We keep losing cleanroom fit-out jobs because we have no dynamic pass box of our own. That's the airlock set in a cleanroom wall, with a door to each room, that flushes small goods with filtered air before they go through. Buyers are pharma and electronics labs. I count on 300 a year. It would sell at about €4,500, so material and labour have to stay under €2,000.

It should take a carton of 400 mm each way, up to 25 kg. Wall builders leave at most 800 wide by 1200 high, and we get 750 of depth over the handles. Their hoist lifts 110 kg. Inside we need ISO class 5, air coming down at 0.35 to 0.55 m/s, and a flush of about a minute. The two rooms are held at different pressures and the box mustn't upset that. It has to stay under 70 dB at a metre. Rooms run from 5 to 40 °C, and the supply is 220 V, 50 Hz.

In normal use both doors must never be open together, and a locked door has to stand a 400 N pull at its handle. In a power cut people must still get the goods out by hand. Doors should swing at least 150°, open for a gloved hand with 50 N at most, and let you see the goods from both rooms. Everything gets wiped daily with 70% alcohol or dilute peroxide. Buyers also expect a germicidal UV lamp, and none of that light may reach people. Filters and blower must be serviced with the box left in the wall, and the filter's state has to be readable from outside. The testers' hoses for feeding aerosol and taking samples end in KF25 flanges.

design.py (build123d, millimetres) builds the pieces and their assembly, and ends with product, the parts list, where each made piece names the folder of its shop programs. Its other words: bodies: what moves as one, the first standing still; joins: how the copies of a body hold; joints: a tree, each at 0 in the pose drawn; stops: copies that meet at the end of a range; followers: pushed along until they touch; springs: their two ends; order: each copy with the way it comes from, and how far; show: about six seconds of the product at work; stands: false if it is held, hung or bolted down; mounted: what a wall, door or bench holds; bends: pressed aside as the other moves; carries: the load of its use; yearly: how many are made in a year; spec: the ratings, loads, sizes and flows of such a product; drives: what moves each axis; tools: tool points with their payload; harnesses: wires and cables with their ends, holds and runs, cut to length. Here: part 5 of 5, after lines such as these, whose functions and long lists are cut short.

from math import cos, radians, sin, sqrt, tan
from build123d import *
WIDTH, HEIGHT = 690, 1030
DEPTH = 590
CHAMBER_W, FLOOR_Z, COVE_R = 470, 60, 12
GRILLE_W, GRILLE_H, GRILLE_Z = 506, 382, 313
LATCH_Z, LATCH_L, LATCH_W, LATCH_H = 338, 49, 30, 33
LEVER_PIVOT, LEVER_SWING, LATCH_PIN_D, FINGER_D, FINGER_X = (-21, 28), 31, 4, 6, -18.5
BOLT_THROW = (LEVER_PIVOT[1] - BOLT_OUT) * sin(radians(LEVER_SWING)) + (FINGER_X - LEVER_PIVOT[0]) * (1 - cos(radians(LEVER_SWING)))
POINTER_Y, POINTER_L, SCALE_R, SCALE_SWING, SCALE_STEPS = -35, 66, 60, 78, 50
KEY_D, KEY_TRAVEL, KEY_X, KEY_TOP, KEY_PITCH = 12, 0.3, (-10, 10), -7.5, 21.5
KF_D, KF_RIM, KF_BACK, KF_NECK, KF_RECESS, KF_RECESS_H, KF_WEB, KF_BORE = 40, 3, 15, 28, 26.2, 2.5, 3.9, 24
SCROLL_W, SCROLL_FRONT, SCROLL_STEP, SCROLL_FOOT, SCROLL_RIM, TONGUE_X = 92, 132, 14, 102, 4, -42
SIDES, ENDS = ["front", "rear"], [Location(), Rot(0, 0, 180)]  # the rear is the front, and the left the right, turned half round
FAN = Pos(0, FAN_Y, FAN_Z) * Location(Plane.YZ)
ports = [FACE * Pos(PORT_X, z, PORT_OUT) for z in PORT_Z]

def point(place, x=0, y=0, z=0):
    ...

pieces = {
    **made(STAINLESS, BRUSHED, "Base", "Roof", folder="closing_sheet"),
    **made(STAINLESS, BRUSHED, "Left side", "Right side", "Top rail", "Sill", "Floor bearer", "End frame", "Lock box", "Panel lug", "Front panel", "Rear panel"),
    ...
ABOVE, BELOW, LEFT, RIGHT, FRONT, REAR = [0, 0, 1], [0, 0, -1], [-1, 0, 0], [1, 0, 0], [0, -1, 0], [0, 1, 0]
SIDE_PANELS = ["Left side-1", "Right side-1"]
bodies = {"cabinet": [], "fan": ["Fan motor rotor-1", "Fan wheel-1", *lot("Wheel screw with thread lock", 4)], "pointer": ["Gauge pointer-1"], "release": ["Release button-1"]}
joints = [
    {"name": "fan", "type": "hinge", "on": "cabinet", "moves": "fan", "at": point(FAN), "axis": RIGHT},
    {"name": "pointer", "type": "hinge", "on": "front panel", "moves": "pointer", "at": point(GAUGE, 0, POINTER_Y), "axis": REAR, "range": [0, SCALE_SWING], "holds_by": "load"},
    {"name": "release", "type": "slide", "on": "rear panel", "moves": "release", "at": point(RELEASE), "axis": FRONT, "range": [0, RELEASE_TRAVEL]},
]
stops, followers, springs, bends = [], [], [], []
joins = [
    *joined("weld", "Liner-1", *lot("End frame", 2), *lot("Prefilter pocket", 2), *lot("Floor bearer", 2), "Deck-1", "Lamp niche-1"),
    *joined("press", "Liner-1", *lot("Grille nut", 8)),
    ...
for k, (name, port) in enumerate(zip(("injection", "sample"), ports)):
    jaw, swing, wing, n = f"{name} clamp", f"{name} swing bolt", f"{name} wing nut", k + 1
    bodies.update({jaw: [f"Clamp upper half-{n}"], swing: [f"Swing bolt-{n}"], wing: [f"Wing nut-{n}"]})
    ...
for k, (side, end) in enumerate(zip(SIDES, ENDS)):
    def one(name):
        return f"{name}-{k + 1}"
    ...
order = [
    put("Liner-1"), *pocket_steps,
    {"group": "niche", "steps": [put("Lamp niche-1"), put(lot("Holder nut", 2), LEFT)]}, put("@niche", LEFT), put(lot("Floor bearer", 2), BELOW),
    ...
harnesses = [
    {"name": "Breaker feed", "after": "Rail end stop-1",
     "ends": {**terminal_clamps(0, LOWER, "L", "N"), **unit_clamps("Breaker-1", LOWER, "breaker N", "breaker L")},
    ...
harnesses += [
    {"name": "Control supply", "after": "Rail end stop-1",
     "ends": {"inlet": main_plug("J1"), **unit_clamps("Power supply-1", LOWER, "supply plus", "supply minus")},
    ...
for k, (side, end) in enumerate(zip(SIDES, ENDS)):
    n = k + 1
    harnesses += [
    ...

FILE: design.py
# Supplies, loads and inputs, each with its harness:
#   220 V 50 Hz 1.4 A, from the room: gland, terminals, two-pole 6 A breaker (Mains cord, Breaker feed, Mains distribution)
#     fan motor, 1.1 A, with its capacitor: contactor, speed regulator (Regulator output, Blower)
#     UV tube, 8 W: fuse F2 and relay K1 of the main board, ballast (UV lamp)
#     earth: tray by the rail, motor (Blower), cabinet (Cabinet earth), both upper panels (Front and Rear panel earth)
#   12 V 2 A, from the power supply: main board J1 (Control supply)
#     contactor coil, 0.17 A, by the thermostat, which stops the blower at 70 C: J6 (Contactor coil)
#     air pressure switch, 1 mA, fed through the thermostat: J6 (Contactor coil). Only while it is closed is the run lamp lit and the purge timed;
#       if it opens, or hasn't closed 5 s after the start, both buzzers sound and the clean side's door stays locked
#     lock magnets, 0.17 A each, with their bond contacts and the door sensors; a door that isn't held cuts the UV: J4, J5 (Front and Rear control, Front and Rear door)
#     keypads, 0.18 A each: J2, J3 (Front and Rear control); each feeds its three lamps (Front and Rear lamps)
#     emergency release, which cuts both magnets, the contactor and the UV relay: J7 (Rear control)
#   Air, 385 m3/h, from the blower: plenum and clean side to the gauge (Gauge high and low hose), plenum to the lower port (Sample hose);
#     the upper port opens into the blower's suction room
product = {
    "name": "Dynamic cleanroom pass box",
    "yearly": 300,
    "pieces": pieces,
    "bodies": bodies,
    "joins": joins,
    "joints": joints,
    "stops": stops,
    "followers": followers,
    "springs": springs,
    "bends": bends,
    "drives": [{"joint": "fan", "by": ["Fan motor stator-1", "Fan motor rotor-1"], "rated": 0.6, "peak": 0.8, "speed": 2100 * 6, "brake": False}],
    "tools": [{"on": "Liner-1", "at": [0, 0, FLOOR_Z], "payload_kg": 25}],
    "carries": [{"on": ["Liner-1"], "newtons": 250}],
    "order": order,
    "harnesses": harnesses,
    "show": [
        {"move": {"front unlock key": KEY_TRAVEL}, "seconds": 0.2},
        {"move": {"front unlock key": 0, "front lever": LEVER_SWING}, "seconds": 0.4},
        {"move": {"front door": 110}, "seconds": 1.2},
        {"move": {"front door": 0}, "seconds": 1},
        {"move": {"front lever": 0}, "seconds": 0.3},
        {"move": {"fan": 720, "pointer": SCALE_SWING * 150 / 500}, "seconds": 0.6},
        {"move": {"fan": 2880}, "light": True, "seconds": 1, "steady": True},
        {"move": {"fan": 3240, "rear unlock key": KEY_TRAVEL}, "light": False, "seconds": 0.2, "steady": True},
        {"move": {"fan": 3960, "rear unlock key": 0, "rear lever": LEVER_SWING}, "seconds": 0.4},
        {"move": {"fan": 6120, "rear door": 110}, "seconds": 1.2},
    ],
    "stands": False,
    "mounted": ["Base-1", *SIDE_PANELS],  # lifted by slings through the chamber, set into a cleanroom wall and sealed to it with silicone
    "spec": {
        "size": [WIDTH, DEPTH + 2 * LATCH_H, HEIGHT],
        "grams": 80000,
        "volts": 220,
        "watts": 280,
        "rpm": 2100,
        "range_c": [5, 40],
        "ambient": 65,  # round the boards, at most: a purge of 1 minute warms the box by 0.4 K, an endless run at full power by up to 23 K
        "flows": [{"of": "air", "bar": 0.004, "in": point(FAN, 0, 55, -SCROLL_W / 2), "out": [0, 0, GRILLE_Z]}],  # 385 m3/h, round and round
        "work": [{"drive": f"{side} lever", "by": "hand", "out": f"{side} bolt", "travel": BOLT_THROW, "newtons": 30} for side in SIDES],
        "mates": [[f"Port ferrule-{k + 1}", "KF25 flange", point(port, z=-KF_WEB / 2), FRONT] for k, port in enumerate(ports)],
    },
}
